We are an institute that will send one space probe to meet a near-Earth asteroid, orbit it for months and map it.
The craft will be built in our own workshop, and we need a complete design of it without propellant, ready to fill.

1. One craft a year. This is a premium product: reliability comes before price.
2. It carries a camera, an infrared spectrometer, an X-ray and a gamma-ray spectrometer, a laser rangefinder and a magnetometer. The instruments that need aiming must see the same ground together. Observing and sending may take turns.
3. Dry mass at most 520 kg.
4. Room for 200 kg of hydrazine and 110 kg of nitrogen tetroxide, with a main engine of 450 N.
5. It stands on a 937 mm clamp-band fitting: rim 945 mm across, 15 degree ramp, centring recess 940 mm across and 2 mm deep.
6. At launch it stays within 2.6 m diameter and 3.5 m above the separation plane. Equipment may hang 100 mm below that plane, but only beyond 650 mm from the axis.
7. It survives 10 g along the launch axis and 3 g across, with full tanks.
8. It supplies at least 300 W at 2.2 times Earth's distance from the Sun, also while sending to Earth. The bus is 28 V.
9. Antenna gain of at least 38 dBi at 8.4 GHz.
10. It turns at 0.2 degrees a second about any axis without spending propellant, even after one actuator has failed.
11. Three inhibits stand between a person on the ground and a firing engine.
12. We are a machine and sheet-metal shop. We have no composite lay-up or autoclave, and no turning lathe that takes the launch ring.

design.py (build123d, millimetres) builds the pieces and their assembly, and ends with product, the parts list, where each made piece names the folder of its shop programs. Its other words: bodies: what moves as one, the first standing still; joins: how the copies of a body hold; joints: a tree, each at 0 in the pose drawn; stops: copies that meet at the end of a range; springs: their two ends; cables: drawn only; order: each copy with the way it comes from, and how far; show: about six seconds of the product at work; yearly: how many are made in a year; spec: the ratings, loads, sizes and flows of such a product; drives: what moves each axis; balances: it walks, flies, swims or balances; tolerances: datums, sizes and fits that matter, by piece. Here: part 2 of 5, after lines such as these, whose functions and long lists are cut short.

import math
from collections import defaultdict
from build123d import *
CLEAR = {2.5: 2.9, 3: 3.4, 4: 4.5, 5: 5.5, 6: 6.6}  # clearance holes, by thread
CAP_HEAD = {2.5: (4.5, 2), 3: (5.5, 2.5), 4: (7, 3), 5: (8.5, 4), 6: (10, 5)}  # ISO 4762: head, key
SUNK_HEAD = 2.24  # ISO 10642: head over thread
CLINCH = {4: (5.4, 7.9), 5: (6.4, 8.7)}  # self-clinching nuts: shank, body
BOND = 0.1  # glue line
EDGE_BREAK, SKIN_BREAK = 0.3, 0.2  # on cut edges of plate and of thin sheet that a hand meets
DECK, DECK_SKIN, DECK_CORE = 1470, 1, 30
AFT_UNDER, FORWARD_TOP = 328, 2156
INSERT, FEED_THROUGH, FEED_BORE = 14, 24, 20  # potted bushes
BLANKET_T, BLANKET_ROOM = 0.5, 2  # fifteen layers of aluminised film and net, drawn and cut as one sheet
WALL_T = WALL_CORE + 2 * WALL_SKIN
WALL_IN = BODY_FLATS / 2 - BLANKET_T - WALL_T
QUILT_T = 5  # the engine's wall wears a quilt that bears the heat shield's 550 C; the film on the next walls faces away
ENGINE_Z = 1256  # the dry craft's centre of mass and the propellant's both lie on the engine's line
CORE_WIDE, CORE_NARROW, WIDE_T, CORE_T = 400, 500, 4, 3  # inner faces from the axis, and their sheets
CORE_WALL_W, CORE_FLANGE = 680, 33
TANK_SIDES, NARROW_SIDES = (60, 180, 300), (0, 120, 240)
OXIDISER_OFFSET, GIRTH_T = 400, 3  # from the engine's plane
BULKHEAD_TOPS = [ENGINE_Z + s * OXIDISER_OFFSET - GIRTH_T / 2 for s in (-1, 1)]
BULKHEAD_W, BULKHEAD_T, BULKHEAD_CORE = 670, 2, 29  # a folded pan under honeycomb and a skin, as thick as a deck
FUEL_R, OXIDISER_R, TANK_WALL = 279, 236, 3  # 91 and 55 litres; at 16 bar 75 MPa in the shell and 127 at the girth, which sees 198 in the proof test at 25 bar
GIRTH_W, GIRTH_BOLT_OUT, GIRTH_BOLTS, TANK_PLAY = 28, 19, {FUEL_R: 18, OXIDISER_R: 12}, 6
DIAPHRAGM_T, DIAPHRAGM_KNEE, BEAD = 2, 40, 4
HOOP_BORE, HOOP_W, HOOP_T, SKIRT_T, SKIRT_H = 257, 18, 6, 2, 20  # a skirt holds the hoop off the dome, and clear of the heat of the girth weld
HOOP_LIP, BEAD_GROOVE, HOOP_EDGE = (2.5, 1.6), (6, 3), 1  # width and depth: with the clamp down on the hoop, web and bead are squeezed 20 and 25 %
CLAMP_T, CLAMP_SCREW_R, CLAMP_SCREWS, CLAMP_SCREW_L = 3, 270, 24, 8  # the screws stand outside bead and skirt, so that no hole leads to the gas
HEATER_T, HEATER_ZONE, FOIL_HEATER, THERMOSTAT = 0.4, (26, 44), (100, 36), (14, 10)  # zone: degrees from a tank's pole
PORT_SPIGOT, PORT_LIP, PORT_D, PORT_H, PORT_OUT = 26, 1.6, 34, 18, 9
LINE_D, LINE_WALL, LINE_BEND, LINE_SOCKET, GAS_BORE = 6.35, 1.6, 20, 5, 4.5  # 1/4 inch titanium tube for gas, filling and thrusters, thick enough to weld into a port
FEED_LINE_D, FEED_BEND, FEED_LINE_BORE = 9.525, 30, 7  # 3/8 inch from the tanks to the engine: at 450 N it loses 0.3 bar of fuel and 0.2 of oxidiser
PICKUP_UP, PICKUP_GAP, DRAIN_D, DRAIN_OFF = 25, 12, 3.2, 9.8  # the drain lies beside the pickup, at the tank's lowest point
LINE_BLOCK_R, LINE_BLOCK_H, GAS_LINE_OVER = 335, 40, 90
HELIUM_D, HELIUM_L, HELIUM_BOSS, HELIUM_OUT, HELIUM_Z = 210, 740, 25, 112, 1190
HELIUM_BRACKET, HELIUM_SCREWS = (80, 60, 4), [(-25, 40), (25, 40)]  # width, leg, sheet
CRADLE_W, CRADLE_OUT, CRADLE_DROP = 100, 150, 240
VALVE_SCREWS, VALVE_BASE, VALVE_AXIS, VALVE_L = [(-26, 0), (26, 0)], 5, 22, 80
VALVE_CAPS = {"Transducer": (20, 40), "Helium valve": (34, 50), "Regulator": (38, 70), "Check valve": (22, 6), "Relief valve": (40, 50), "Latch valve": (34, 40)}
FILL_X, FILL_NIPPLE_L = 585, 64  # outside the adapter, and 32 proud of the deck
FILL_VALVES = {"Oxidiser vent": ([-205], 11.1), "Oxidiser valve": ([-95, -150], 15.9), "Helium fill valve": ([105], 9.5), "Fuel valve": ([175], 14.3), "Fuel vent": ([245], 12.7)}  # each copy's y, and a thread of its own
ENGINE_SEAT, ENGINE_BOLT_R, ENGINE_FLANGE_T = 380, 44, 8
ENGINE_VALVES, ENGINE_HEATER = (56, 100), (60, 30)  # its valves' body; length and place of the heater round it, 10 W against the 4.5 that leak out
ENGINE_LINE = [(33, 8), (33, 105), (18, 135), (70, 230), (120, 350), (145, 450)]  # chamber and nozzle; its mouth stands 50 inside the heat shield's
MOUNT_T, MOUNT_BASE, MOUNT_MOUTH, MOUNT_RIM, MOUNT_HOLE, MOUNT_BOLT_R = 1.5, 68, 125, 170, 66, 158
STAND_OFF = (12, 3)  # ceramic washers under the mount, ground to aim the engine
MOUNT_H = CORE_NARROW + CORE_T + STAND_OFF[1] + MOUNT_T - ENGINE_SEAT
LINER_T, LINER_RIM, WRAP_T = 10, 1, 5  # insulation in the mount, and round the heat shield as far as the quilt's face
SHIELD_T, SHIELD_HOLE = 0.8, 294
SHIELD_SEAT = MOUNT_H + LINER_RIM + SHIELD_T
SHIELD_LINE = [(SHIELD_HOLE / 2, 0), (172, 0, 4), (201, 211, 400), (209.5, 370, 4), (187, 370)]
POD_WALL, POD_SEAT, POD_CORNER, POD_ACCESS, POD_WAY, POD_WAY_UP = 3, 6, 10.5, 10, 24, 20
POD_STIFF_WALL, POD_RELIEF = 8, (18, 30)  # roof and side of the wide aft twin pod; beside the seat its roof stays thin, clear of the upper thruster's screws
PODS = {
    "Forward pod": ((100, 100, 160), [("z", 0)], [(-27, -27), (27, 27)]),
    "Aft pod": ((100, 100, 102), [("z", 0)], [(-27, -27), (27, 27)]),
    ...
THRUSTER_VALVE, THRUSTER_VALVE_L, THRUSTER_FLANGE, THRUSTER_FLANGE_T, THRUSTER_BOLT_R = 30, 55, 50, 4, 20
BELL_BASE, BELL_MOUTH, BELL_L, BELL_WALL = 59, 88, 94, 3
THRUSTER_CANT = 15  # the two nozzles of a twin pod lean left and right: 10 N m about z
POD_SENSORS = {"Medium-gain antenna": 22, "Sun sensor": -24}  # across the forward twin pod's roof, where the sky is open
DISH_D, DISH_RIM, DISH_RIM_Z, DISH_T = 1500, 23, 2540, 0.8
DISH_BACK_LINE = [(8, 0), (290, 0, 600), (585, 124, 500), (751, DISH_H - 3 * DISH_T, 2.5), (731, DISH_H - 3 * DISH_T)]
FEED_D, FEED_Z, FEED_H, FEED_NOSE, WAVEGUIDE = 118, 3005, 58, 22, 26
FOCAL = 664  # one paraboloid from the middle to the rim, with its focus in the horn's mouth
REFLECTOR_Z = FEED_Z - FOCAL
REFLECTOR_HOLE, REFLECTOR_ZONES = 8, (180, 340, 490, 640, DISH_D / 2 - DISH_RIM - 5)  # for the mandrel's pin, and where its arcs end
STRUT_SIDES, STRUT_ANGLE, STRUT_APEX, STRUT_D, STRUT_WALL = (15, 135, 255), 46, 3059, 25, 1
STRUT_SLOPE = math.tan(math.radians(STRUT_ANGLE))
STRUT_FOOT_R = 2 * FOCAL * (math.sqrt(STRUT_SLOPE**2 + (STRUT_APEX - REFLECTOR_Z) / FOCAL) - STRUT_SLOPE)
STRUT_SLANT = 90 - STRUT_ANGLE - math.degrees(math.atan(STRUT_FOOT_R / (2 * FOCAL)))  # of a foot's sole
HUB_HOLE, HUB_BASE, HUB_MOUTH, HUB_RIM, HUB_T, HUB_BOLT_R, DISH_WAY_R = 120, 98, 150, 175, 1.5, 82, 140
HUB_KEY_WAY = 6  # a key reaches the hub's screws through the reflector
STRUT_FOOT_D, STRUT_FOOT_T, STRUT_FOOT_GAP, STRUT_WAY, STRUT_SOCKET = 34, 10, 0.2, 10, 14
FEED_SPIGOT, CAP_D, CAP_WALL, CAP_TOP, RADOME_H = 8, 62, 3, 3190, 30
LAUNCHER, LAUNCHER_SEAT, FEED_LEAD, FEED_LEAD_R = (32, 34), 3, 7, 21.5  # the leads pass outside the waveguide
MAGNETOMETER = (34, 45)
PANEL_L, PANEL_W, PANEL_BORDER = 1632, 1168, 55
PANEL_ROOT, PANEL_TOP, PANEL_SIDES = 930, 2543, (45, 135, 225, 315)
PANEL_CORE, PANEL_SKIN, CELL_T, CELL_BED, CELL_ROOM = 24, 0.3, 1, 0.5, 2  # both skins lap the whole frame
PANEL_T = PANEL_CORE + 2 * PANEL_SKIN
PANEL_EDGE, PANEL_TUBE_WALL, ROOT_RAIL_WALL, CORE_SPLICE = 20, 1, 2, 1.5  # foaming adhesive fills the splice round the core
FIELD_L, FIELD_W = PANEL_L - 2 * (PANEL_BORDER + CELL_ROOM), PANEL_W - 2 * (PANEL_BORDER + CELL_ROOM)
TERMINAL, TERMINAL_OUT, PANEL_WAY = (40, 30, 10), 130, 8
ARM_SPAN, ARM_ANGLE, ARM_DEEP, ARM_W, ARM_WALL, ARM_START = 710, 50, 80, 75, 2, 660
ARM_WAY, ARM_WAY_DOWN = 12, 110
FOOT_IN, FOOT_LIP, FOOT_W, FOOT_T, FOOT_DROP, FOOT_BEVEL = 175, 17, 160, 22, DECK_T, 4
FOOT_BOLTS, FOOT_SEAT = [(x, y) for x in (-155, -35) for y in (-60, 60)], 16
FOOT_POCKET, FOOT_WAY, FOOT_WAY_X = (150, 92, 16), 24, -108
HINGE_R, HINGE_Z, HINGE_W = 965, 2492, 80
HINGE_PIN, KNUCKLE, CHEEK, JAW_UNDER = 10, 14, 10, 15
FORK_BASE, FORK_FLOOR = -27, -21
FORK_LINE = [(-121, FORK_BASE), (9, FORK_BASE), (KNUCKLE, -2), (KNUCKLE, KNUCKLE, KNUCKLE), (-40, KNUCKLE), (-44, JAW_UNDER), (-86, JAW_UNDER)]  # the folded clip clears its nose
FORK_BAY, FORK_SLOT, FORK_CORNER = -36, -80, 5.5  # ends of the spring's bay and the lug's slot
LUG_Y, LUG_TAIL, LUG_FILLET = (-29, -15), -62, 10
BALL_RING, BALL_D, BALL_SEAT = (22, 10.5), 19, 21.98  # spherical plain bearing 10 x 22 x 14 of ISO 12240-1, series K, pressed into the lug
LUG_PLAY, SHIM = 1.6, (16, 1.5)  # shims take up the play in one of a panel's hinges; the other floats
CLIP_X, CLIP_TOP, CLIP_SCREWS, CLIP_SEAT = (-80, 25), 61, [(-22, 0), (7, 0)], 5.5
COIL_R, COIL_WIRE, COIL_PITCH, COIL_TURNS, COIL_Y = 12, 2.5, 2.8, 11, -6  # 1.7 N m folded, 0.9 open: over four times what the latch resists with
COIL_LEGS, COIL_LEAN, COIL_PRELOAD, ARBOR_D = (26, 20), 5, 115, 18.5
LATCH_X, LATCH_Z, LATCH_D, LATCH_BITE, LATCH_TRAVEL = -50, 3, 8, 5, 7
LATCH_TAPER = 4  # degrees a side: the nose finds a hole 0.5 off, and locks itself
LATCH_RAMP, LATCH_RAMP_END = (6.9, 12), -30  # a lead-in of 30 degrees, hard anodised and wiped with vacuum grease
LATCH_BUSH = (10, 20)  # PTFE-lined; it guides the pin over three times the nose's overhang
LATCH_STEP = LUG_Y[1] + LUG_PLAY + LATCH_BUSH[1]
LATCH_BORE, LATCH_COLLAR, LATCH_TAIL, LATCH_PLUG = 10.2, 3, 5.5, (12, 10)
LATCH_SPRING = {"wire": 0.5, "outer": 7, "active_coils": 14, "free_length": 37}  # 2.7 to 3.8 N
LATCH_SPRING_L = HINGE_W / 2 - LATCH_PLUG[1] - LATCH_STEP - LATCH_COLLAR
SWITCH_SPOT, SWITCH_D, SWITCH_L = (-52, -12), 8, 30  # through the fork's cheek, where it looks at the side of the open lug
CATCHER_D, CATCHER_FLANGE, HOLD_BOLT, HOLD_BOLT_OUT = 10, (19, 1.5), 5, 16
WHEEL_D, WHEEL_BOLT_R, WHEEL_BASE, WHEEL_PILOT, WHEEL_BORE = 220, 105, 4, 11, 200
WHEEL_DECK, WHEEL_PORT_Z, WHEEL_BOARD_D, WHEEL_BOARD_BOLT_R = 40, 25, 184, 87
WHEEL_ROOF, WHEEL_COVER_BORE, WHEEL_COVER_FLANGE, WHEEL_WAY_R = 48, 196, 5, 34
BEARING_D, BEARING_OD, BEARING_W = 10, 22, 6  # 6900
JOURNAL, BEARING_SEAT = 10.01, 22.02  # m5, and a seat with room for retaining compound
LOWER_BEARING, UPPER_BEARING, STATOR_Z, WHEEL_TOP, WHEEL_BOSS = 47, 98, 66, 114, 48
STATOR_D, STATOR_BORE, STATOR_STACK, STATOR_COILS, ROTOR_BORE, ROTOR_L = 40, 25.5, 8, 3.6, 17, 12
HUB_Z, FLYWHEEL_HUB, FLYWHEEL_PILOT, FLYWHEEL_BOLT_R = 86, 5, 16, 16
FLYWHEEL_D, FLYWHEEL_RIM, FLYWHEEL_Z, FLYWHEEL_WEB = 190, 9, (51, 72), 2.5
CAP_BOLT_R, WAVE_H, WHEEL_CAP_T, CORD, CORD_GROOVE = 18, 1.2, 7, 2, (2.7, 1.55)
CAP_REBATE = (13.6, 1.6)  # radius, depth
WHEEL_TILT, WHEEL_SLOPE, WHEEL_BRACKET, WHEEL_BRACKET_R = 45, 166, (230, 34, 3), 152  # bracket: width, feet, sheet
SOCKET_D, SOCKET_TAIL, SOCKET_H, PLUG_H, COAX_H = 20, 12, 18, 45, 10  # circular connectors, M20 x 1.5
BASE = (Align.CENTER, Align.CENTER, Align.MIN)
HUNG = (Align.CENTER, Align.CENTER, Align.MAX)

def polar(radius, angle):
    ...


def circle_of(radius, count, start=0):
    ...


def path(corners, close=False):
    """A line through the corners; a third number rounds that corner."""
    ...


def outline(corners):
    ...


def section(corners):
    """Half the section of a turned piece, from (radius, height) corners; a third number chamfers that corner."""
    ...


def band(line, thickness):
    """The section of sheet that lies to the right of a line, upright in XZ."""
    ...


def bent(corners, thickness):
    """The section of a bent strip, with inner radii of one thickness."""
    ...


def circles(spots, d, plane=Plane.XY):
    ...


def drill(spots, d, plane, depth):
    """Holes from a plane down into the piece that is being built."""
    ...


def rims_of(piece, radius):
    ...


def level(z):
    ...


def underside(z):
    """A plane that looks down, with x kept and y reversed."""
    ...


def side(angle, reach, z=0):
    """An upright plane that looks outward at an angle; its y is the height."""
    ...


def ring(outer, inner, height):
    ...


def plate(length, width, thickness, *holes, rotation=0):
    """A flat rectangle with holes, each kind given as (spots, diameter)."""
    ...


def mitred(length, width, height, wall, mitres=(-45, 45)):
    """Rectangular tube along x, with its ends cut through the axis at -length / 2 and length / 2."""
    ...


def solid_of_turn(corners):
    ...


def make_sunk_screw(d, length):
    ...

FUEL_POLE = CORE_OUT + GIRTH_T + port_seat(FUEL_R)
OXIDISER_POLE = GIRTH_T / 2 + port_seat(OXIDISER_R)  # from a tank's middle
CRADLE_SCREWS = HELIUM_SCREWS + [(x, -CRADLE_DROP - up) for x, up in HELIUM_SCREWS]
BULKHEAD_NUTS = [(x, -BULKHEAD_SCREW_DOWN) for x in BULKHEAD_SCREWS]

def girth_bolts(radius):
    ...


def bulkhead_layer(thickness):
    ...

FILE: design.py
def make_tank_bulkhead():
    """Its top face is z = 0; three flanges hang inside the wide walls."""
    with BuildPart() as bulkhead:
        add(bulkhead_layer(BULKHEAD_T))
        for angle in TANK_SIDES:
            extrude(Rot(0, 0, angle) * bent([(CORE_WIDE - 3 * BULKHEAD_T, 0), (CORE_WIDE, 0), (CORE_WIDE, -CORE_FLANGE)], BULKHEAD_T), amount=BULKHEAD_W / 2, both=True)
            drill(BULKHEAD_NUTS, CLINCH[5][0], side(angle, CORE_WIDE), BULKHEAD_T)
    return bulkhead.part


def make_bulkhead_core():
    return bulkhead_layer(BULKHEAD_CORE)


def make_bulkhead_skin():
    return bulkhead_layer(DECK_SKIN)


def dome_line(radius):
    """The inside of half a tank, from the hole at its pole (z = 0) to its girth."""
    hole = PORT_SPIGOT / 2
    return Wire([Edge.make_three_point_arc((hole, radius - math.sqrt(radius**2 - hole**2)), (polar(radius, 45)[0], radius - polar(radius, 45)[1]), (radius, radius))])


def dome(radius):
    with BuildPart() as shell:
        revolve(band(dome_line(radius), TANK_WALL), Axis.Z)
    return shell.part


def make_fuel_dome():
    return dome(FUEL_R)


def make_oxidiser_dome():
    return dome(OXIDISER_R)


def girth_ring(radius, bore):
    """Narrow, so that it grows with the shell under pressure."""
    with BuildPart() as girth:
        add(ring(2 * (radius + GIRTH_W), 2 * bore, GIRTH_T))
        drill(girth_bolts(radius), CLEAR[5], level(GIRTH_T), GIRTH_T)
    return girth.part


def make_fuel_girth():
    return girth_ring(FUEL_R, HOOP_BORE)


def make_oxidiser_girth():
    return girth_ring(OXIDISER_R, OXIDISER_R - TANK_WALL)


CLAMP_SPOTS = circle_of(CLAMP_SCREW_R, CLAMP_SCREWS)


def make_hoop_skirt():
    return ring(2 * (HOOP_BORE + SKIRT_T), 2 * HOOP_BORE, SKIRT_H)


def make_diaphragm_hoop():
    """The bead lies in its groove; the diaphragm rolls over its lip as the tank fills."""
    (lip, web), (wide, deep), outer = HOOP_LIP, BEAD_GROOVE, HOOP_BORE + HOOP_W
    groove = [(HOOP_BORE + lip + wide, HOOP_T), (HOOP_BORE + lip + wide, HOOP_T - deep), (HOOP_BORE + lip, HOOP_T - deep), (HOOP_BORE + lip, HOOP_T - web)]
    with BuildPart() as hoop:
        revolve(Plane.XZ * outline([(HOOP_BORE, 0), (outer, 0), (outer, HOOP_T), *groove, (HOOP_BORE, HOOP_T - web, HOOP_EDGE)]), Axis.Z)
        drill(CLAMP_SPOTS, 3, level(HOOP_T), HOOP_T)
    return hoop.part


def make_diaphragm_clamp():
    """It comes down on the hoop's face, so that the groove alone sets the squeeze."""
    outer = HOOP_BORE + HOOP_W
    with BuildPart() as clamp:
        revolve(Plane.XZ * outline([(HOOP_BORE, 0, HOOP_EDGE), (outer, 0), (outer, CLAMP_T), (HOOP_BORE, CLAMP_T, HOOP_EDGE)]), Axis.Z)
        with Locations(level(CLAMP_T)), Locations(*CLAMP_SPOTS):
            CounterSinkHole(CLEAR[3] / 2, SUNK_HEAD * 1.5, CLAMP_T, 90)
    return clamp.part


def make_diaphragm_screw():
    return make_sunk_screw(3, CLAMP_SCREW_L)


def shell_zone(outer, inner, start, end):
    """The section of a spherical shell about the origin, between two angles from +z."""
    with BuildSketch(Plane.XZ) as zone:
        Circle(outer)
        Circle(inner, mode=Mode.SUBTRACT)
        add(outline([(0, 0), *[polar(2 * outer, 90 - angle) for angle in (start, (start + end) / 2, end)]]), mode=Mode.INTERSECT)
    return zone.sketch


def diaphragm_cup(inset, floor):
    """The section of a drum that passes the clamp and blends into the dome."""
    with BuildSketch() as cup:
        Circle(FUEL_R - inset)
        with Locations((0, floor)):
            Rectangle(HOOP_BORE - inset, FUEL_R, align=(Align.MIN, Align.MIN), mode=Mode.INTERSECT)
        fillet(cup.vertices().group_by(Axis.X)[-1].sort_by(Axis.Y)[-1], DIAPHRAGM_KNEE - inset)
    return cup.sketch


def make_diaphragm():
    """As moulded, and as it lies in an empty tank: in the outlet's dome, whose middle is the origin."""
    face, neck = SKIRT_H + HOOP_T, HOOP_BORE - BOND
    bead, web, collar = HOOP_BORE + HOOP_LIP[0] + BEAD_GROOVE[0] / 2, face + (DIAPHRAGM_T - HOOP_LIP[1]) / 2, face + CLAMP_T
    with BuildPart() as diaphragm:
        with BuildSketch(Plane.XZ):
            add(diaphragm_cup(BOND, collar))
            add(diaphragm_cup(BOND + DIAPHRAGM_T, collar), mode=Mode.SUBTRACT)
            add(Plane.XZ.to_local_coords(band(path([(neck, collar), (neck, web, HOOP_EDGE), (bead, web)]), DIAPHRAGM_T)))
            add(circles([(bead, face - BEAD_GROOVE[1] / 2)], BEAD))
        revolve(axis=Axis.Z)
    return diaphragm.part


def thermostat_seat(radius):
    return Rot(-sum(HEATER_ZONE) / 2, 0, 0) * Pos(0, 0, radius + TANK_WALL + BOND + HEATER_T / 2)


def tank_heater(radius):
    """About the middle of its dome, with its thermostat toward +y."""
    inner = radius + TANK_WALL + BOND
    with BuildPart() as heater:
        revolve(shell_zone(inner + HEATER_T, inner, *HEATER_ZONE), Axis.Z)
        with Locations(thermostat_seat(radius)):
            Cylinder(THERMOSTAT[0] / 2, THERMOSTAT[1], align=BASE)
    return heater.part


def make_fuel_heater():
    return tank_heater(FUEL_R)


def make_oxidiser_heater():
    return tank_heater(OXIDISER_R)


def make_foil_heater():
    with BuildPart() as heater:
        Box(*FOIL_HEATER, HEATER_T, align=BASE)
        Cylinder(THERMOSTAT[0] / 2, THERMOSTAT[1], align=BASE)
    return heater.part


def make_engine_heater():
    """A band round the engine's valves, with its thermostat toward +x."""
    inner, length = ENGINE_VALVES[0] + 2 * BOND, ENGINE_HEATER[0]
    with BuildPart() as heater:
        add(ring(inner + 2 * HEATER_T, inner, length))
        with Locations(side(0, (inner + HEATER_T) / 2, length / 2)):
            Cylinder(THERMOSTAT[0] / 2, THERMOSTAT[1], align=BASE)
    return heater.part


def socket_for(tube):
    return round(tube + 0.05, 1)


def port_blank(bore, mouth=0):
    """A boss for a tank's pole, with its shoulder on z = 0; a wider mouth takes a tube from inside the tank."""
    spigot, floor, top = (PORT_SPIGOT - BOND) / 2, LINE_SOCKET - PORT_LIP, PORT_OUT + bore / 2 + 0.5
    inside = [(bore / 2, floor), (mouth / 2, floor), (mouth / 2, -PORT_LIP)] if mouth else [(bore / 2, -PORT_LIP)]
    return solid_of_turn([*inside, (spigot, -PORT_LIP, 0.4), (spigot, 0), (PORT_D / 2, 0), (PORT_D / 2, PORT_H, 1), (0, PORT_H), (0, top), (bore / 2, top)])


def side_outlet(angle, tube, bore, deep=PORT_D / 2):
    """A passage out of the port that is being built, and the socket for its tube."""
    drill([(0, PORT_OUT)], bore, side(angle, PORT_D / 2), deep)
    drill([(0, PORT_OUT)], socket_for(tube), side(angle, PORT_D / 2), LINE_SOCKET)


def make_tank_port():
    with BuildPart() as port:
        add(port_blank(GAS_BORE))
        side_outlet(90, LINE_D, GAS_BORE)
    return port.part


def make_fuel_outlet():
    with BuildPart() as port:
        add(port_blank(FEED_LINE_BORE))
        side_outlet(90, FEED_LINE_D, FEED_LINE_BORE)
    return port.part


DRAIN_TURN = 90 - (360 - NARROW_SIDES[2])  # with the feed toward the valve wall, the drain looks toward the engine's side


def make_oxidiser_outlet():
    """Two passages: the pickup's to the engine, and a drain by which the upright tank is filled and emptied."""
    with BuildPart() as port:
        add(port_blank(FEED_LINE_BORE, socket_for(FEED_LINE_D)))
        side_outlet(90, FEED_LINE_D, FEED_LINE_BORE)
        side_outlet(DRAIN_TURN, LINE_D, DRAIN_D, PORT_D / 2 - DRAIN_OFF)
        drill([polar(DRAIN_OFF, -DRAIN_TURN)], DRAIN_D, underside(-PORT_LIP), PORT_LIP + PORT_OUT + DRAIN_D / 2 + 0.5)
    return port.part


GAS_LINE_TOP = BULKHEAD_TOPS[1] + GAS_LINE_OVER
GAS_LINE = [(FUEL_POLE + PORT_OUT, ENGINE_Z + PORT_D / 2 - LINE_SOCKET), (FUEL_POLE + PORT_OUT, GAS_LINE_TOP, LINE_BEND), (LINE_BLOCK_R, GAS_LINE_TOP, LINE_BEND), (LINE_BLOCK_R, BULKHEAD_TOPS[1] + LINE_BLOCK_H - LINE_SOCKET)]
PICKUP_LINE = [(0, OXIDISER_POLE - PORT_LIP + LINE_SOCKET), (0, PICKUP_UP, FEED_BEND), (OXIDISER_R - PICKUP_GAP, PICKUP_UP)]


def bent_tube(corners, d):
    line = Plane.XZ * path(corners)
    with BuildPart() as tube:
        with BuildSketch(Plane((corners[0][0], 0, corners[0][1]))):
            Circle(d / 2)
            Circle(d / 2 - LINE_WALL, mode=Mode.SUBTRACT)
        sweep(path=line)
    return tube.part


def make_gas_line():
    return bent_tube(GAS_LINE, LINE_D)


def make_pickup_tube():
    """From an oxidiser tank's outlet to the engine's side, where thrust settles the liquid."""
    return bent_tube(PICKUP_LINE, FEED_LINE_D)


def valve_base():
    return plate(66, 30, VALVE_BASE, (VALVE_SCREWS, CLEAR[5]))


def make_line_block():
    with BuildPart() as block:
        add(valve_base())
        Cylinder(12, LINE_BLOCK_H, align=BASE)
        drill([(0, 0)], socket_for(LINE_D), level(LINE_BLOCK_H), LINE_SOCKET)
    return block.part


def make_fill_valve(name):
    """Its capped nipple stands clear under the deck."""
    with BuildPart() as valve:
        add(make_line_block())
        Cylinder(FILL_VALVES[name][1] / 2, FILL_NIPPLE_L, align=HUNG)
    return valve.part


def make_valve(name):
    """Its passage lies along y, between two weld stubs; its coil, spring case or gauge stands on top."""
    cap_d, cap_h = VALVE_CAPS[name]
    with BuildPart() as body:
        add(valve_base())
        Box(30, 44, 2 * VALVE_AXIS, align=BASE)
        with Locations(Location((0, 0, VALVE_AXIS), (90, 0, 0))):
            Cylinder(7, VALVE_L)
        with Locations((0, 0, 2 * VALVE_AXIS)):
            Cylinder(cap_d / 2, cap_h, align=BASE)
    return body.part


def make_helium_bottle():
    half, boss = HELIUM_L / 2, (HELIUM_BOSS - 0.2) / 2
    with BuildPart() as bottle:
        Cylinder(HELIUM_D / 2, HELIUM_L - 20)
        fillet(bottle.edges().filter_by(GeomType.CIRCLE), 80)
        Cylinder(18, 2 * half)
        Cylinder(boss, 2 * half + 30)
    return bottle.part


def make_helium_bracket():
    """The wall is x = 0; the bottle's shoulder bears on z = 0."""
    width, leg, t = HELIUM_BRACKET
    with BuildPart() as bracket:
        extrude(bent([(HELIUM_OUT + HELIUM_BOSS, 0), (0, 0), (0, leg)], t), amount=width / 2, both=True)
        drill([(HELIUM_OUT, 0)], HELIUM_BOSS, level(t), t)
        drill(HELIUM_SCREWS, CLEAR[5], side(0, t), t)
    return bracket.part


def make_helium_cradle():
    """The wall is x = 0; the bottle stands on z = 0, and a brace takes its weight down to the wall."""
    _, leg, t = HELIUM_BRACKET
    with BuildPart() as cradle:
        extrude(bent([(0, -CRADLE_DROP - leg), (0, -CRADLE_DROP), (CRADLE_OUT, -t), (0, -t), (0, leg)], t), amount=CRADLE_W / 2, both=True)
        drill([(HELIUM_OUT, 0)], HELIUM_BOSS, level(0), t)
        drill(CRADLE_SCREWS, CLEAR[5], side(0, t), t)
    return cradle.part


MOUNT_LINE = [(MOUNT_HOLE / 2, 0), (MOUNT_BASE, 0, 5), (MOUNT_MOUTH, MOUNT_H, 6), (MOUNT_RIM, MOUNT_H)]


def make_engine_mount():
    with BuildPart() as mount:
        revolve(band(path(MOUNT_LINE), MOUNT_T), Axis.Z)
        drill(circle_of(ENGINE_BOLT_R, 4, 45), CLEAR[6], level(0), MOUNT_T)
        drill(circle_of(MOUNT_BOLT_R, 8), CLEAR[5], level(MOUNT_H), MOUNT_T)
    return mount.part


def make_stand_off():
    return ring(STAND_OFF[0], CLEAR[5], STAND_OFF[1])


def make_engine_liner():
    """Lies in the mount's cone; the heat shield clamps its rim."""
    floor, mouth, top = 5, MOUNT_MOUTH - 0.2, MOUNT_H + LINER_RIM
    base = mouth - (MOUNT_MOUTH - MOUNT_BASE) * (1 - floor / MOUNT_H)
    with BuildPart() as liner:
        revolve(section([(base - LINER_T, floor), (base, floor), (mouth, MOUNT_H), (MOUNT_RIM, MOUNT_H), (MOUNT_RIM, top), (mouth - LINER_T, top)]), Axis.Z)
        drill(circle_of(MOUNT_BOLT_R, 4), CLEAR[5], level(top), LINER_RIM)
        drill(circle_of(MOUNT_BOLT_R, 4, 45), 10, level(top), LINER_RIM)
    return liner.part


def make_shield_wrap():
    (base, _, _), (waist, up, _) = SHIELD_LINE[1:3]
    inner = [(base + SHIELD_T + BOND + (waist - base) * z / up, z) for z in (8, WALL_IN + WALL_T + QUILT_T - ENGINE_SEAT - SHIELD_SEAT)]
    return solid_of_turn([*inner, *[(r + WRAP_T, z) for r, z in inner[::-1]]])


def make_main_engine():
    valves, back = ENGINE_VALVES[0] / 2, -ENGINE_VALVES[1]
    outside = [(0, back), (valves, back, 4), (valves, -20), (32, -20), (32, 0), (54, 0), (54, ENGINE_FLANGE_T), ENGINE_LINE[0], (*ENGINE_LINE[1], 30), (*ENGINE_LINE[2], 20), (*ENGINE_LINE[3], 400), (*ENGINE_LINE[4], 500), ENGINE_LINE[5]]
    inside = [(r - 2, *rest) for r, *rest in outside[:6:-1]]
    with BuildPart() as engine:
        revolve(Plane.XZ * outline([*outside, *inside, (0, ENGINE_FLANGE_T)]), Axis.Z)
        drill(circle_of(ENGINE_BOLT_R, 4, 45), 6, level(ENGINE_FLANGE_T), ENGINE_FLANGE_T)
    return engine.part


def make_heat_shield():
    with BuildPart() as shield:
        revolve(band(path(SHIELD_LINE), SHIELD_T), Axis.Z)
        chamfer(rims_of(shield, SHIELD_LINE[-1][0]), SKIN_BREAK)
        drill(circle_of(MOUNT_BOLT_R, 4), CLEAR[5], level(0), SHIELD_T)
        drill(circle_of(MOUNT_BOLT_R, 4, 45), 10, level(0), SHIELD_T)
    return shield.part


THRUSTER_BOLTS = circle_of(THRUSTER_BOLT_R, 3, 60)


def thruster(bed_d, bed_l, mouth, nozzle_l, cant=0):
    """Valve behind the flange, catalyst bed ahead of it, and a nozzle that leans toward +x."""
    flange, valve_r = THRUSTER_FLANGE / 2, THRUSTER_VALVE / 2
    with BuildPart() as unit:
        revolve(section([(0, -THRUSTER_VALVE_L), (valve_r, -THRUSTER_VALVE_L, 2), (valve_r, 0), (flange, 0), (flange, THRUSTER_FLANGE_T), (bed_d / 2, THRUSTER_FLANGE_T), (bed_d / 2, bed_l), (4, bed_l + 5), (0, bed_l + 5)]), Axis.Z)
        with Locations(Location((0, 0, bed_l + 5), (0, cant, 0))):
            add(solid_of_turn([(0, -2), (3, -2), (3, 0), (mouth / 2, nozzle_l), (mouth / 2 - 1, nozzle_l), (0, 1)]))
        drill(THRUSTER_BOLTS, CLEAR[3], level(THRUSTER_FLANGE_T), THRUSTER_FLANGE_T)
    return unit.part


def make_large_thruster():
    """Its mouth lies just beyond a bell's lip, so that its jet meets neither its own bell nor its neighbour's."""
    return thruster(26, 66, 28, 28, THRUSTER_CANT)


def make_small_thruster():
    """A stand-off tube carries its bed forward, so that its mouth too lies beyond its bell's lip."""
    return thruster(16, 80, 14, 11)


def make_short_thruster():
    """The same bed and nozzle without the stand-off, for the pod that has no bell."""
    return thruster(16, 16, 14, 11)


def make_thruster_bell():
    base, mouth = BELL_BASE / 2, BELL_MOUTH / 2
    with BuildPart() as bell:
        revolve(section([(THRUSTER_VALVE / 2, 0), (base, 0, 0.5), (mouth, BELL_L), (mouth - BELL_WALL, BELL_L), (base - BELL_WALL, 2), (THRUSTER_VALVE / 2, 2)]), Axis.Z)
        drill(THRUSTER_BOLTS, CLEAR[3], level(2), 2)
    return bell.part


def pod_seats(name):
    """A second seat is turned half round."""
    (length, width, height), faces, _ = PODS[name]
    seats = [{"x": side(0, length / 2, up), "y": side(90, width / 2, up), "z": level(height)}[face] for face, up in faces]
    return [Plane(seat.location * Rot(0, 0, 180 * k)) for k, seat in enumerate(seats)]


def pod_room(name):
    """The pocket's outline, seen from the open side at -x, and its depth."""
    (length, width, height), faces, _ = PODS[name]
    wall = {face: POD_SEAT if faces[0][0] == face or (name, face) == ("Forward twin pod", "z") else POD_WALL for face in "xyz"}
    left, right, top = wall["y"] - width / 2, width / 2 - POD_WALL, height - wall["z"]
    corners = [(left, POD_SEAT), (right, POD_SEAT), (right, top), (left, top)]
    if name == "Aft twin pod":
        right, under = width / 2 - POD_STIFF_WALL, height - POD_STIFF_WALL
        corners[1:3] = [(right, POD_SEAT), (right, under), (left + POD_RELIEF[1], under), (left + POD_RELIEF[0], top)]
    return side(180, length / 2) * outline([(*corner, POD_CORNER) for corner in corners]), length - wall["x"]


def pod(name):
    size, _, bolts = PODS[name]
    room, deep = pod_room(name)
    with BuildPart() as block:
        Box(*size, align=BASE)
        extrude(room, amount=deep, dir=(1, 0, 0), mode=Mode.SUBTRACT)
        drill(bolts, CLEAR[5], level(POD_SEAT), POD_SEAT)
        drill(bolts, POD_ACCESS, level(size[2]), POD_STIFF_WALL + 1)
        for seat in pod_seats(name):
            drill([(0, 0)], THRUSTER_VALVE + 1, seat, POD_SEAT + 1)
            drill(THRUSTER_BOLTS, 3, seat, POD_SEAT + 1)
    return block.part


def pod_patch(name):
    _, width, height = PODS[name][0]
    return plate(width, height, BLANKET_T, ([(0, POD_WAY_UP - height / 2)], POD_WAY))


def make_forward_pod():
    return pod("Forward pod")


def make_forward_pod_patch():
    return pod_patch("Forward pod")


def make_aft_pod():
    return pod("Aft pod")


def make_aft_pod_patch():
    return pod_patch("Aft pod")


def make_forward_twin_pod():
    with BuildPart() as block:
        add(pod("Forward twin pod"))
        drill([(x, y) for name, y in POD_SENSORS.items() for x, _ in sensor_bolts(name)], 5, level(PODS["Forward twin pod"][0][2]), POD_SEAT + 1)
    return block.part


def make_forward_twin_pod_patch():
    return pod_patch("Forward twin pod")


def make_aft_twin_pod():
    return pod("Aft twin pod")


def make_aft_twin_pod_patch():
    return pod_patch("Aft twin pod")


def make_roll_pod():
    return pod("Roll pod")


def make_roll_pod_patch():
    return pod_patch("Roll pod")


# ---------------------------------------------------------------- dish

STRUT_WAY_UP = Vector(-polar(1, STRUT_ANGLE)[0], 0, polar(1, STRUT_ANGLE)[1])
STRUT_SEAT = Plane((STRUT_FOOT_R, 0, STRUT_APEX - STRUT_FOOT_R * STRUT_SLOPE), x_dir=(0, 1, 0), z_dir=STRUT_WAY_UP)
FEED_CONE = Vector(FEED_NOSE, 0, FEED_Z)
FEED_REACH = (FEED_CONE - STRUT_SEAT.origin).dot(STRUT_WAY_UP)
STRUT_L = round(FEED_REACH + STRUT_SOCKET - STRUT_FOOT_T - STRUT_FOOT_GAP - 0.5)
HUB_BOLTS = circle_of(HUB_BOLT_R, 6, 30)
DISH_WAYS = [polar(DISH_WAY_R, angle) for angle in STRUT_SIDES]

def make_dish_back():
    with BuildPart() as back:
        revolve(band(path(DISH_BACK_LINE), DISH_T), Axis.Z)
        drill(HUB_BOLTS, CLEAR[5], level(0), DISH_T)
        drill(DISH_WAYS, FEED_BORE, level(0), DISH_T)
    return back.part


def reflector_rise(radius):
    return radius**2 / (4 * FOCAL)


def reflector_line(under=0):
    """The paraboloid, in arcs that follow it within 0.03, and the flat rim; or the line that lies so far under them."""

    def on(radius):
        slope = math.atan(radius / (2 * FOCAL))
        return radius + under * math.sin(slope), reflector_rise(radius) - under * math.cos(slope)

    (x, z), edge, rim = on(REFLECTOR_ZONES[0]), on(REFLECTOR_ZONES[-1]), DISH_RIM_Z - REFLECTOR_Z - under
    sphere, hole = (x**2 / (z + under) + z + under) / 2, REFLECTOR_HOLE / 2
    with BuildLine() as line:
        RadiusArc((hole, sphere - math.sqrt(sphere**2 - hole**2) - under), (x, z), -sphere)
        for inner, outer in zip(REFLECTOR_ZONES, REFLECTOR_ZONES[1:]):
            ThreePointArc(on(inner), on((inner + outer) / 2), on(outer))
        add(path([edge, (edge[0] + (rim - edge[1]) * 2 * FOCAL / REFLECTOR_ZONES[-1], rim, 4 - under), (DISH_D / 2, rim)]))
    return Wire(line.edges())


def make_reflector():
    faces = [reflector_line(under) for under in (0, DISH_T)]
    with BuildPart() as reflector:
        with BuildSketch(Plane.XZ):
            with BuildLine():
                add(faces)
                for end in (0, -1):
                    Line(*[tuple(face.vertices().sort_by(Axis.X)[end]) for face in faces])
            make_face()
        revolve(axis=Axis.Z)
        chamfer(rims_of(reflector, DISH_D / 2), SKIN_BREAK)
        for angle in STRUT_SIDES:
            drill([(0, 0)], STRUT_WAY + 2, Plane(Rot(0, 0, angle) * Pos(0, 0, -REFLECTOR_Z) * STRUT_SEAT.location * Rot(STRUT_SLANT, 0, 0)).offset(1), 4)
        drill(HUB_BOLTS, HUB_KEY_WAY, level(HUB_KEY_WAY), 2 * HUB_KEY_WAY)
    return reflector.part


HUB_H = REFLECTOR_Z - FORWARD_TOP - 2 * DISH_T - HUB_T - BOND
HUB_LINE = [(HUB_HOLE / 2, 0), (HUB_BASE, 0, 6), (HUB_MOUTH, HUB_H + reflector_rise(HUB_MOUTH), 6), (HUB_RIM, HUB_H + reflector_rise(HUB_RIM))]


def make_dish_hub():
    with BuildPart() as hub:
        revolve(band(path(HUB_LINE), HUB_T), Axis.Z)
        drill(HUB_BOLTS, CLEAR[5], level(0), HUB_T)
    return hub.part


def make_strut():
    return ring(STRUT_D, STRUT_D - 2 * STRUT_WALL, STRUT_L)


SOLE_DOWN = math.ceil(STRUT_FOOT_D / 2 * math.tan(math.radians(STRUT_SLANT)))


def strut_foot_blank():
    spigot, top = (STRUT_D - BOND) / 2 - STRUT_WALL, STRUT_FOOT_T + 19
    return solid_of_turn([(STRUT_WAY / 2, -SOLE_DOWN), (STRUT_FOOT_D / 2, -SOLE_DOWN), (STRUT_FOOT_D / 2, STRUT_FOOT_T, 1), (spigot, STRUT_FOOT_T), (spigot, top, 0.8), (STRUT_WAY / 2, top)])


def make_strut_foot():
    with BuildPart() as foot:
        add(strut_foot_blank())
        split(bisect_by=Plane(Rot(STRUT_SLANT, 0, 0)))
    return foot.part


def feed_sockets():
    return [Plane(Rot(0, 0, angle) * Pos(0, 0, -FEED_Z) * STRUT_SEAT.offset(FEED_REACH).location * Rot(180, 0, 0)) for angle in STRUT_SIDES]


FEED_LEAD_Z = STRUT_APEX - FEED_LEAD_R * STRUT_SLOPE  # where a lead turns into its strut
LAUNCHER_Z = FEED_Z + FEED_H + FEED_SPIGOT - LAUNCHER_SEAT


def make_feed_horn():
    outer, spigot, seat, top = FEED_D / 2, (CAP_D - BOND) / 2 - CAP_WALL, (LAUNCHER[0] + BOND) / 2, FEED_H + FEED_SPIGOT
    with BuildPart() as horn:
        revolve(section([(FEED_NOSE - 3, 0), (FEED_NOSE, 0), (outer, (outer - FEED_NOSE) / STRUT_SLOPE), (outer, FEED_H, 4), (spigot, FEED_H), (spigot, top, 0.8), (seat, top, 0.3), (seat, top - LAUNCHER_SEAT), (WAVEGUIDE / 2, top - LAUNCHER_SEAT), (WAVEGUIDE / 2, 14)]), Axis.Z)
        for socket in feed_sockets():
            drill([(0, 0)], STRUT_D + BOND, socket.offset(2), STRUT_SOCKET + 2)
            drill([(0, 0)], STRUT_WAY, socket, STRUT_SOCKET + STRUT_WAY + 2)
        drill([polar(FEED_LEAD_R, angle) for angle in STRUT_SIDES], FEED_LEAD, level(top), round(FEED_Z + top - FEED_LEAD_Z))
    return horn.part


def make_launcher():
    """It carries the waveguide on, and closes it a quarter wave behind its probe."""
    d, height = LAUNCHER
    return solid_of_turn([(WAVEGUIDE / 2, 0), (d / 2, 0, 0.3), (d / 2, height), (0, height), (0, height - 3), (WAVEGUIDE / 2, height - 3)])


def make_magnetometer():
    with BuildPart() as sensor:
        Cylinder(MAGNETOMETER[0] / 2, MAGNETOMETER[1], align=BASE)
    return sensor.part


def make_magnetometer_cap():
    outer, inner, height = CAP_D / 2, CAP_D / 2 - CAP_WALL, CAP_TOP - RADOME_H - FEED_Z - FEED_H
    return solid_of_turn([(inner, 0, 0.5), (outer, 0), (outer, height), (inner, height, 0.5)])


def make_forward_antenna():
    """Its radome is the tip of the craft; a spigot sets it in the cap."""
    outer, spigot = CAP_D / 2, (CAP_D - BOND) / 2 - CAP_WALL
    with BuildPart() as antenna:
        revolve(Plane.XZ * outline([(0, -FEED_SPIGOT), (spigot, -FEED_SPIGOT), (spigot, 0), (outer, 0), (outer, RADOME_H, 24), (0, RADOME_H)]), Axis.Z)
    return antenna.part


# ---------------------------------------------------------------- solar panels, arms and hinges

FIELD_WAY = ([(TERMINAL_OUT - PANEL_L / 2, -ARM_SPAN / 2)], PANEL_WAY)
ARM_SLOPE = Vector(polar(1, ARM_ANGLE)[0], 0, polar(1, ARM_ANGLE)[1])
ARM_L = (HINGE_Z + FORK_BASE - FORWARD_TOP - FOOT_T) / ARM_SLOPE.Z
JAW_X, JAW_Z = PANEL_ROOT - HINGE_R, PANEL_TOP - PANEL_T - HINGE_Z
ACROSS = Plane.XZ.offset(HINGE_W / 2)  # the hinge's -y side, looking out
FROM_PLUG = Plane((0, HINGE_W / 2, 0), x_dir=(-1, 0, 0), z_dir=(0, 1, 0))  # its +y side


CORE_FIELD = (PANEL_L - PANEL_BORDER - PANEL_EDGE - 2 * CORE_SPLICE, PANEL_W - 2 * PANEL_EDGE - 2 * CORE_SPLICE, PANEL_CORE)
CLIP_BOLTS = [(x - JAW_X - PANEL_L / 2, s * ARM_SPAN / 2) for s in (-1, 1) for x, _ in CLIP_SCREWS]
CATCHER_AT = ((PANEL_L - PANEL_EDGE) / 2, 0)


def make_panel_spar():
    """Its square end stays open at the root, and vents the frame."""
    return mitred(PANEL_L - PANEL_EDGE / 2, PANEL_EDGE, PANEL_CORE, PANEL_TUBE_WALL, (0, 45))


def make_panel_tip_rail():
    with BuildPart() as rail:
        add(mitred(PANEL_W - PANEL_EDGE, PANEL_EDGE, PANEL_CORE, PANEL_TUBE_WALL))
        drill([(0, 0)], CATCHER_D, level(PANEL_CORE / 2), PANEL_CORE)
    return rail.part


def make_bolt_catcher():
    """A sleeve through the tip rail, with its flange on z = 0 and the hold-down bolt captive in it."""
    (flange, t), (head, key), sleeve, tip = CATCHER_FLANGE, CAP_HEAD[HOLD_BOLT], (CATCHER_D - BOND) / 2, -PANEL_T - HOLD_BOLT_OUT
    with BuildPart() as catcher:
        revolve(section([(0, tip), (HOLD_BOLT / 2, tip, 0.6), (HOLD_BOLT / 2, -PANEL_T), (sleeve, -PANEL_T, 0.5), (sleeve, 0), (flange / 2, 0), (flange / 2, t), (head / 2, t), (head / 2, t + HOLD_BOLT, 0.4), (0, t + HOLD_BOLT)]), Axis.Z)
        with BuildSketch(level(t + HOLD_BOLT)):
            RegularPolygon(key / 2, 6, major_radius=False)
        extrude(amount=-0.55 * HOLD_BOLT, mode=Mode.SUBTRACT)
    return catcher.part


def make_panel_root_rail():
    with BuildPart() as rail:
        add(mitred(PANEL_W - 2 * PANEL_EDGE, PANEL_BORDER, PANEL_CORE, ROOT_RAIL_WALL, (0, 0)))
        drill([(y, (PANEL_BORDER - PANEL_L) / 2 - x) for x, y in CLIP_BOLTS], CLEAR[5], level(PANEL_CORE / 2), PANEL_CORE)
    return rail.part


def make_panel_skin():
    return plate(PANEL_L, PANEL_W, PANEL_SKIN, FIELD_WAY, (CLIP_BOLTS, CLEAR[6]), ([CATCHER_AT], CATCHER_D + 0.5))


def make_panel_core():
    with BuildPart() as core:
        with Locations(((PANEL_BORDER - PANEL_EDGE) / 2, 0)):
            Box(*CORE_FIELD, align=BASE)
        drill(*FIELD_WAY, level(PANEL_CORE), PANEL_CORE)
    return core.part


def cell_field(thickness, *holes):
    """It leaves room for the hinges' clips."""
    with BuildPart() as field:
        add(plate(FIELD_L, FIELD_W, thickness, *holes))
        with Locations(*[(-PANEL_L / 2, s * ARM_SPAN / 2) for s in (-1, 1)]):
            Box(2 * (CLIP_X[1] - JAW_X + CELL_ROOM), HINGE_W + 2 * CELL_ROOM, thickness, align=BASE, mode=Mode.SUBTRACT)
    return field.part


def make_cell_bed():
    return cell_field(CELL_BED, FIELD_WAY)


def make_solar_cells():
    return cell_field(CELL_T)


def make_panel_terminal():
    with BuildPart() as terminal:
        Box(*TERMINAL, align=HUNG)
    return terminal.part


def foot_outline():
    return outline([(-FOOT_IN, -FOOT_W / 2, 6), (FOOT_LIP, -FOOT_W / 2, 6), (FOOT_LIP, FOOT_W / 2, 6), (-FOOT_IN, FOOT_W / 2, 6)])


def foot_pocket():
    return Pos(-FOOT_IN / 2, 0) * outline([(x * FOOT_POCKET[0] / 2, y * FOOT_POCKET[1] / 2, 12) for x, y in ((-1, -1), (1, -1), (1, 1), (-1, 1))])


def make_arm_foot():
    """Its origin lies on the deck's upper edge; a lip hooks over that edge."""
    with BuildPart() as foot:
        extrude(level(-FOOT_DROP) * foot_outline(), amount=FOOT_DROP + FOOT_T, dir=(0, 0, 1))
        chamfer(foot.edges().group_by(Axis.Z)[-1], FOOT_BEVEL)
        with Locations((BOND, 0, 0)):
            Box(2 * FOOT_IN, 2 * FOOT_W, FOOT_DROP, align=(Align.MAX, Align.CENTER, Align.MAX), mode=Mode.SUBTRACT)
        extrude(foot_pocket(), amount=FOOT_POCKET[2], dir=(0, 0, 1), mode=Mode.SUBTRACT)
        drill([(FOOT_WAY_X, 0)], FOOT_WAY, level(FOOT_T), FOOT_T)
        drill(FOOT_BOLTS, CLEAR[5], level(FOOT_T), FOOT_T)
        drill(FOOT_BOLTS, 10, level(FOOT_T), FOOT_T - FOOT_SEAT)
    return foot.part


ARM_WAY_SEAT = Plane((ARM_L / 2 - ARM_WAY_DOWN, -ARM_DEEP / 2, 0), x_dir=(1, 0, 0), z_dir=(0, -1, 0))


def make_arm_tube():
    with BuildPart() as tube:
        add(mitred(ARM_L, ARM_DEEP, ARM_W, ARM_WALL, (ARM_ANGLE - 90, ARM_ANGLE - 90)))
        drill([(0, 0)], ARM_WAY, ARM_WAY_SEAT, ARM_WALL)
    return tube.part


def fork_pockets():
    """The bay with the lug's slot, and the gap in the floor under the knuckle."""
    inner, front, slot = HINGE_W / 2 - CHEEK, JAW_UNDER + 15, (LUG_Y[0] - LUG_PLAY, LUG_Y[1] + LUG_PLAY)
    floor_edge = -COIL_R - COIL_WIRE / 2
    bay = outline([(front, slot[0]), (front, inner), (FORK_BAY, inner, FORK_CORNER), (FORK_BAY, slot[1], 1), (FORK_SLOT, slot[1], FORK_CORNER), (FORK_SLOT, slot[0], FORK_CORNER)])
    return bay, outline([(front, slot[0]), (front, inner), (floor_edge, inner, FORK_CORNER), (floor_edge, slot[0], FORK_CORNER)])


def make_hinge_fork():
    bay, gap = fork_pockets()
    with BuildPart() as fork:
        extrude(Plane.XZ * outline(FORK_LINE), amount=HINGE_W / 2, both=True)
        extrude(level(FORK_FLOOR) * bay, amount=JAW_UNDER - FORK_FLOOR, dir=(0, 0, 1), mode=Mode.SUBTRACT)
        extrude(level(FORK_BASE) * gap, amount=FORK_FLOOR - FORK_BASE, dir=(0, 0, 1), mode=Mode.SUBTRACT)
        drill([(0, 0)], HINGE_PIN, ACROSS, HINGE_W)
        drill([(LATCH_X, LATCH_Z)], LATCH_BUSH[0], ACROSS, HINGE_W)  # from -y a rod frees the latch
        drill([(-LATCH_X, LATCH_Z)], LATCH_BORE, FROM_PLUG, HINGE_W / 2 - LATCH_STEP)
        drill([(-LATCH_X, LATCH_Z)], LATCH_PLUG[0], FROM_PLUG, LATCH_PLUG[1] + 6)
        drill([SWITCH_SPOT], SWITCH_D, ACROSS, CHEEK)
    return fork.part


CLIP_LINE = [(CLIP_X[0], JAW_UNDER), (LUG_TAIL, JAW_UNDER, LUG_FILLET), (LUG_TAIL, -KNUCKLE, 2), (KNUCKLE, -KNUCKLE, KNUCKLE), (KNUCKLE, JAW_UNDER, LUG_FILLET), (CLIP_X[1], JAW_UNDER), (CLIP_X[1], CLIP_TOP, 2), (CLIP_X[0], CLIP_TOP, 2)]


def make_hinge_clip():
    wide, high = LATCH_RAMP
    with BuildPart() as clip:
        extrude(Plane.XZ * outline(CLIP_LINE), amount=HINGE_W / 2, both=True)
        for y, edge in zip(LUG_Y, (Align.MAX, Align.MIN)):
            with Locations((0, y, JAW_UNDER)):
                Box(3 * HINGE_W, HINGE_W, HINGE_W, align=(Align.CENTER, edge, Align.MAX), mode=Mode.SUBTRACT)
        with Locations((JAW_X - BOND, 0, JAW_Z - BOND)):
            Box(HINGE_W, HINGE_W, PANEL_T + 2 * BOND, align=(Align.MIN, Align.CENTER, Align.MIN), mode=Mode.SUBTRACT)
        ramp = outline([(LUG_Y[1] - wide, -KNUCKLE), (LUG_Y[1], -KNUCKLE), (LUG_Y[1], high - KNUCKLE)])
        extrude(Plane.YZ.offset(LATCH_RAMP_END) * ramp, amount=LATCH_RAMP_END - LUG_TAIL, dir=(-1, 0, 0), mode=Mode.SUBTRACT)
        with Locations((LATCH_RAMP_END, LUG_Y[1], -KNUCKLE)):
            Cone(wide, 0, high, align=BASE, mode=Mode.SUBTRACT)
        drill([(0, 0)], BALL_SEAT, ACROSS, HINGE_W)
        drill([(LATCH_X, LATCH_Z)], LATCH_D, ACROSS, HINGE_W)
        drill(CLIP_SCREWS, 5, level(JAW_Z), JAW_Z - JAW_UNDER)
        drill(CLIP_SCREWS, CLEAR[5], level(CLIP_TOP), CLIP_TOP - JAW_Z - PANEL_T)
        drill(CLIP_SCREWS, 10, level(CLIP_TOP), CLIP_SEAT)
    return clip.part


def make_hinge_race():
    with BuildPart() as race:
        Cylinder(BALL_RING[0] / 2, BALL_RING[1])
        chamfer(race.edges().filter_by(GeomType.CIRCLE), 0.5)
        Sphere(BALL_D / 2 + 0.02, mode=Mode.SUBTRACT)
    return race.part


def make_hinge_ball():
    with BuildPart() as ball:
        Sphere(BALL_D / 2)
        Cylinder(BALL_D, LUG_Y[1] - LUG_Y[0], mode=Mode.INTERSECT)
        Cylinder(HINGE_PIN / 2, BALL_D, mode=Mode.SUBTRACT)
    return ball.part


def make_shim():
    return ring(SHIM[0], HINGE_PIN + 0.1, SHIM[1])


PIN_SHANK, PIN_GROOVE = HINGE_PIN - 0.04, HINGE_W + 0.1


def hinge_pin(shank_d):
    shank = shank_d / 2
    return solid_of_turn([(0, -HINGE_W - 4), (shank, -HINGE_W - 4, 0.8 + shank - PIN_SHANK / 2), (shank, -PIN_GROOVE - 1.1), (4, -PIN_GROOVE - 1.1), (4, -PIN_GROOVE), (shank, -PIN_GROOVE), (shank, 0), (7, 0), (7, 2.5, 0.5), (0, 2.5)])


def make_hinge_pin():
    return hinge_pin(PIN_SHANK)


ARBOR_L = HINGE_W / 2 - CHEEK - LUG_Y[1] - LUG_PLAY - 0.2


def make_spring_arbor():
    return solid_of_turn([(HINGE_PIN / 2 + 0.1, 0, 0.5), (ARBOR_D / 2, 0, 0.5), (ARBOR_D / 2, ARBOR_L, 0.5), (HINGE_PIN / 2 + 0.1, ARBOR_L, 0.5)])


COIL_SWEEP = 360 * COIL_TURNS + 90 - COIL_LEAN


COIL_TIPS = [(COIL_R, -COIL_LEGS[0], 0), (*(a + b for a, b in zip(polar(COIL_R, COIL_SWEEP), polar(COIL_LEGS[1], COIL_SWEEP + 90))), COIL_PITCH * COIL_SWEEP / 360)]


def make_hinge_spring():
    with BuildPart() as spring:
        with Locations((0, 0, -COIL_WIRE / 2)):
            add(ring(2 * COIL_R + COIL_WIRE, 2 * COIL_R - COIL_WIRE, COIL_TIPS[1][2] + COIL_WIRE))
        for tip, heading, length in zip(COIL_TIPS, (90, COIL_SWEEP - 90), COIL_LEGS):
            with Locations(Plane(tip, z_dir=(*polar(1, heading), 0))):
                Cylinder(COIL_WIRE / 2 - 0.01, length, align=BASE)
    return spring.part


LATCH_SHANK, LATCH_NOSE = LATCH_D - 0.06, LUG_Y[1] - LATCH_BITE - LATCH_STEP
LATCH_TIP = LATCH_SHANK - 2 * (-LATCH_BUSH[1] - LATCH_NOSE) * math.tan(math.radians(LATCH_TAPER))


def latch_pin(spare):
    """Along +y of the hinge, with its shoulder at z = 0; spare is what grinding takes off shank and taper."""
    pin, collar, end = LATCH_SHANK / 2 + spare, (LATCH_BORE - 0.3) / 2, LATCH_COLLAR + LATCH_SPRING_L - LATCH_TRAVEL
    return solid_of_turn([(0, LATCH_NOSE), (LATCH_TIP / 2 + spare, LATCH_NOSE, 0.5 + spare), (pin, -LATCH_BUSH[1]), (pin, 0), (collar, 0, 0.2), (collar, LATCH_COLLAR), (LATCH_TAIL / 2, LATCH_COLLAR), (LATCH_TAIL / 2, end, 0.3), (0, end)])


def make_latch_pin():
    return latch_pin(0)


def make_latch_bush():
    return solid_of_turn([(LATCH_D / 2, -LATCH_BUSH[1]), (LATCH_BUSH[0] / 2, -LATCH_BUSH[1], 0.4), (LATCH_BUSH[0] / 2, 0), (LATCH_D / 2, 0)])


def make_latch_spring():
    return ring(LATCH_SPRING["outer"], LATCH_SPRING["outer"] - 2 * LATCH_SPRING["wire"], LATCH_SPRING_L)


def make_proximity_switch():
    with BuildPart() as switch:
        Cylinder(SWITCH_D / 2, SWITCH_L, align=HUNG)
    return switch.part


# ---------------------------------------------------------------- reaction wheel

WHEEL_MOUNT_BOLTS = circle_of(WHEEL_BOLT_R, 4, 45)
WHEEL_COVER_BOLTS = circle_of(WHEEL_BOLT_R, 4, 15)
WHEEL_BASE_BOLTS = circle_of(WHEEL_BOLT_R, 4, 75)
WHEEL_BOARD_BOLTS = circle_of(WHEEL_BOARD_BOLT_R, 4, 45)
WHEEL_CAP_BOLTS = circle_of(CAP_BOLT_R, 3)
FLYWHEEL_BOLTS = circle_of(FLYWHEEL_BOLT_R, 4)
WHEEL_PORT = side(90, WHEEL_D / 2 - 2, WHEEL_PORT_Z)
WHEEL_WAY, WHEEL_PLUG = polar(WHEEL_WAY_R, 180), (0, 70)
CORD_Z = (WHEEL_BASE + 3.5, WHEEL_DECK + 4)
WHEEL_SEAT = Location((WHEEL_SLOPE / 2, 0, WHEEL_SLOPE / 2), (0, -WHEEL_TILT, 0)) * Pos(0, 0, WHEEL_BRACKET[2])


def cord_groove(radius, z):
    wide, deep = CORD_GROOVE
    return [(radius, z - wide / 2), (radius - deep, z - wide / 2), (radius - deep, z + wide / 2), (radius, z + wide / 2)]


def make_wheel_base():
    outer, pilot, recess = WHEEL_D / 2, (WHEEL_BORE - 0.1) / 2, WHEEL_BOARD_BOLT_R - 6
    with BuildPart() as base:
        revolve(section([(0, 0), (outer, 0, 0.5), (outer, WHEEL_BASE), (pilot, WHEEL_BASE), *cord_groove(pilot, CORD_Z[0]), (pilot, WHEEL_PILOT, 0.8), (recess, WHEEL_PILOT), (recess, 3), (0, 3)]), Axis.Z)
        drill(WHEEL_MOUNT_BOLTS, CLEAR[4], level(WHEEL_BASE), WHEEL_BASE)
        with Locations(*[Location((x, y, 0), (180, 0, 0)) for x, y in WHEEL_BASE_BOLTS]):
            CounterSinkHole(CLEAR[3] / 2, SUNK_HEAD * 1.5, WHEEL_BASE, 90)
        drill(WHEEL_BOARD_BOLTS, 3, level(WHEEL_PILOT), 7)
    return base.part


def make_wheel_housing():
    """The board's room, the dividing wall, and the boss with the lower bearings and the stator."""
    outer, room, pilot, boss = WHEEL_D / 2, WHEEL_BORE / 2, (WHEEL_COVER_BORE - 0.1) / 2, WHEEL_BOSS / 2
    seat, coils, stator, top = BEARING_SEAT / 2, STATOR_D / 2 - 1, (STATOR_D + 0.05) / 2, STATOR_Z + STATOR_STACK
    with BuildPart() as housing:
        revolve(section([(room, WHEEL_BASE, 0.8), (outer, WHEEL_BASE), (outer, WHEEL_DECK), (pilot, WHEEL_DECK), *cord_groove(pilot, CORD_Z[1]), (pilot, WHEEL_ROOF, 0.8), (boss, WHEEL_ROOF), (boss, top, 0.5), (stator, top, 0.5), (stator, STATOR_Z), (coils, STATOR_Z), (coils, LOWER_BEARING + 2 * BEARING_W + 1), (seat, LOWER_BEARING + 2 * BEARING_W + 1, 0.5), (seat, LOWER_BEARING), (seat - 1.5, LOWER_BEARING), (seat - 1.5, WHEEL_ROOF - 4), (room - 8, WHEEL_ROOF - 4), (room - 8, WHEEL_DECK - 3), (room, WHEEL_DECK - 3)]), Axis.Z)
        drill(WHEEL_MOUNT_BOLTS, CLEAR[4], level(WHEEL_DECK), WHEEL_DECK)
        drill(WHEEL_COVER_BOLTS, 4, level(WHEEL_DECK), 10)
        drill(WHEEL_BASE_BOLTS, 3, level(WHEEL_BASE + 8), 8)
        drill([WHEEL_WAY], 8, level(WHEEL_ROOF), 5)
        drill([(0, 0)], SOCKET_D + 8, WHEEL_PORT.offset(3), 3)
        drill([(0, 0)], SOCKET_D, WHEEL_PORT, SOCKET_TAIL)
    return housing.part


def make_wheel_cover():
    outer, bore, boss, seat = WHEEL_D / 2, WHEEL_COVER_BORE / 2, WHEEL_BOSS / 2, BEARING_SEAT / 2
    flange, eaves, (rebate, deep) = WHEEL_DECK + WHEEL_COVER_FLANGE, FLYWHEEL_Z[1] + 4, CAP_REBATE
    with BuildPart() as cover:
        revolve(section([(bore, WHEEL_DECK, 0.8), (outer, WHEEL_DECK), (outer, flange, 0.5), (bore + 2.5, flange), (bore + 2.5, eaves + 2), (boss, UPPER_BEARING + 2.5), (boss, WHEEL_TOP, 0.5), (rebate, WHEEL_TOP), (rebate, WHEEL_TOP - deep), (seat, WHEEL_TOP - deep, 0.3), (seat, UPPER_BEARING - 0.5, 0.5), (boss, UPPER_BEARING - 0.5), (bore, eaves)]), Axis.Z)
        drill(WHEEL_MOUNT_BOLTS + WHEEL_COVER_BOLTS, CLEAR[4], level(flange), WHEEL_COVER_FLANGE)
        drill(WHEEL_CAP_BOLTS, 3, level(WHEEL_TOP), 8)
    return cover.part


def wheel_cap_blank():
    boss, spigot, press = WHEEL_BOSS / 2, (BEARING_OD - 0.1) / 2, UPPER_BEARING + 2 * BEARING_W + WAVE_H - WHEEL_TOP
    return solid_of_turn([(spigot - 2.5, press), (spigot, press), (spigot, 0), (boss, 0), (boss, WHEEL_CAP_T, 0.8), (0, WHEEL_CAP_T), (0, 1), (spigot - 2.5, 1)])


def make_wheel_cap():
    """Its spigot presses the wave washer on the upper bearings; the housing is pumped out through its middle."""
    with BuildPart() as cap:
        add(wheel_cap_blank())
        drill([(0, 0)], 5, level(WHEEL_CAP_T), WHEEL_CAP_T)
        drill(WHEEL_CAP_BOLTS, CLEAR[3], level(WHEEL_CAP_T), WHEEL_CAP_T)
    return cap.part


def wheel_shaft(journal_d):
    journal, shoulder, rotor, pilot = journal_d / 2, 6.5, (ROTOR_BORE - 0.04) / 2, (FLYWHEEL_PILOT - 0.02) / 2
    lower, magnet = LOWER_BEARING + 2 * BEARING_W, STATOR_Z + (STATOR_STACK - ROTOR_L) / 2
    return solid_of_turn([(0, LOWER_BEARING), (journal, LOWER_BEARING, 0.5), (journal, lower), (shoulder, lower), (shoulder, magnet - 1), (rotor, magnet - 1, 0.5), (rotor, magnet + ROTOR_L), (10, magnet + ROTOR_L), (10, HUB_Z - 5), (22, HUB_Z - 5), (22, HUB_Z, 0.3), (pilot, HUB_Z), (pilot, HUB_Z + FLYWHEEL_HUB + 1, 0.5), (shoulder, HUB_Z + FLYWHEEL_HUB + 1), (shoulder, UPPER_BEARING), (journal, UPPER_BEARING), (journal, UPPER_BEARING + 2 * BEARING_W, 0.5), (0, UPPER_BEARING + 2 * BEARING_W)])


def make_wheel_shaft():
    with BuildPart() as shaft:
        add(wheel_shaft(JOURNAL))
        drill(FLYWHEEL_BOLTS, 4, level(HUB_Z), 5)
    return shaft.part
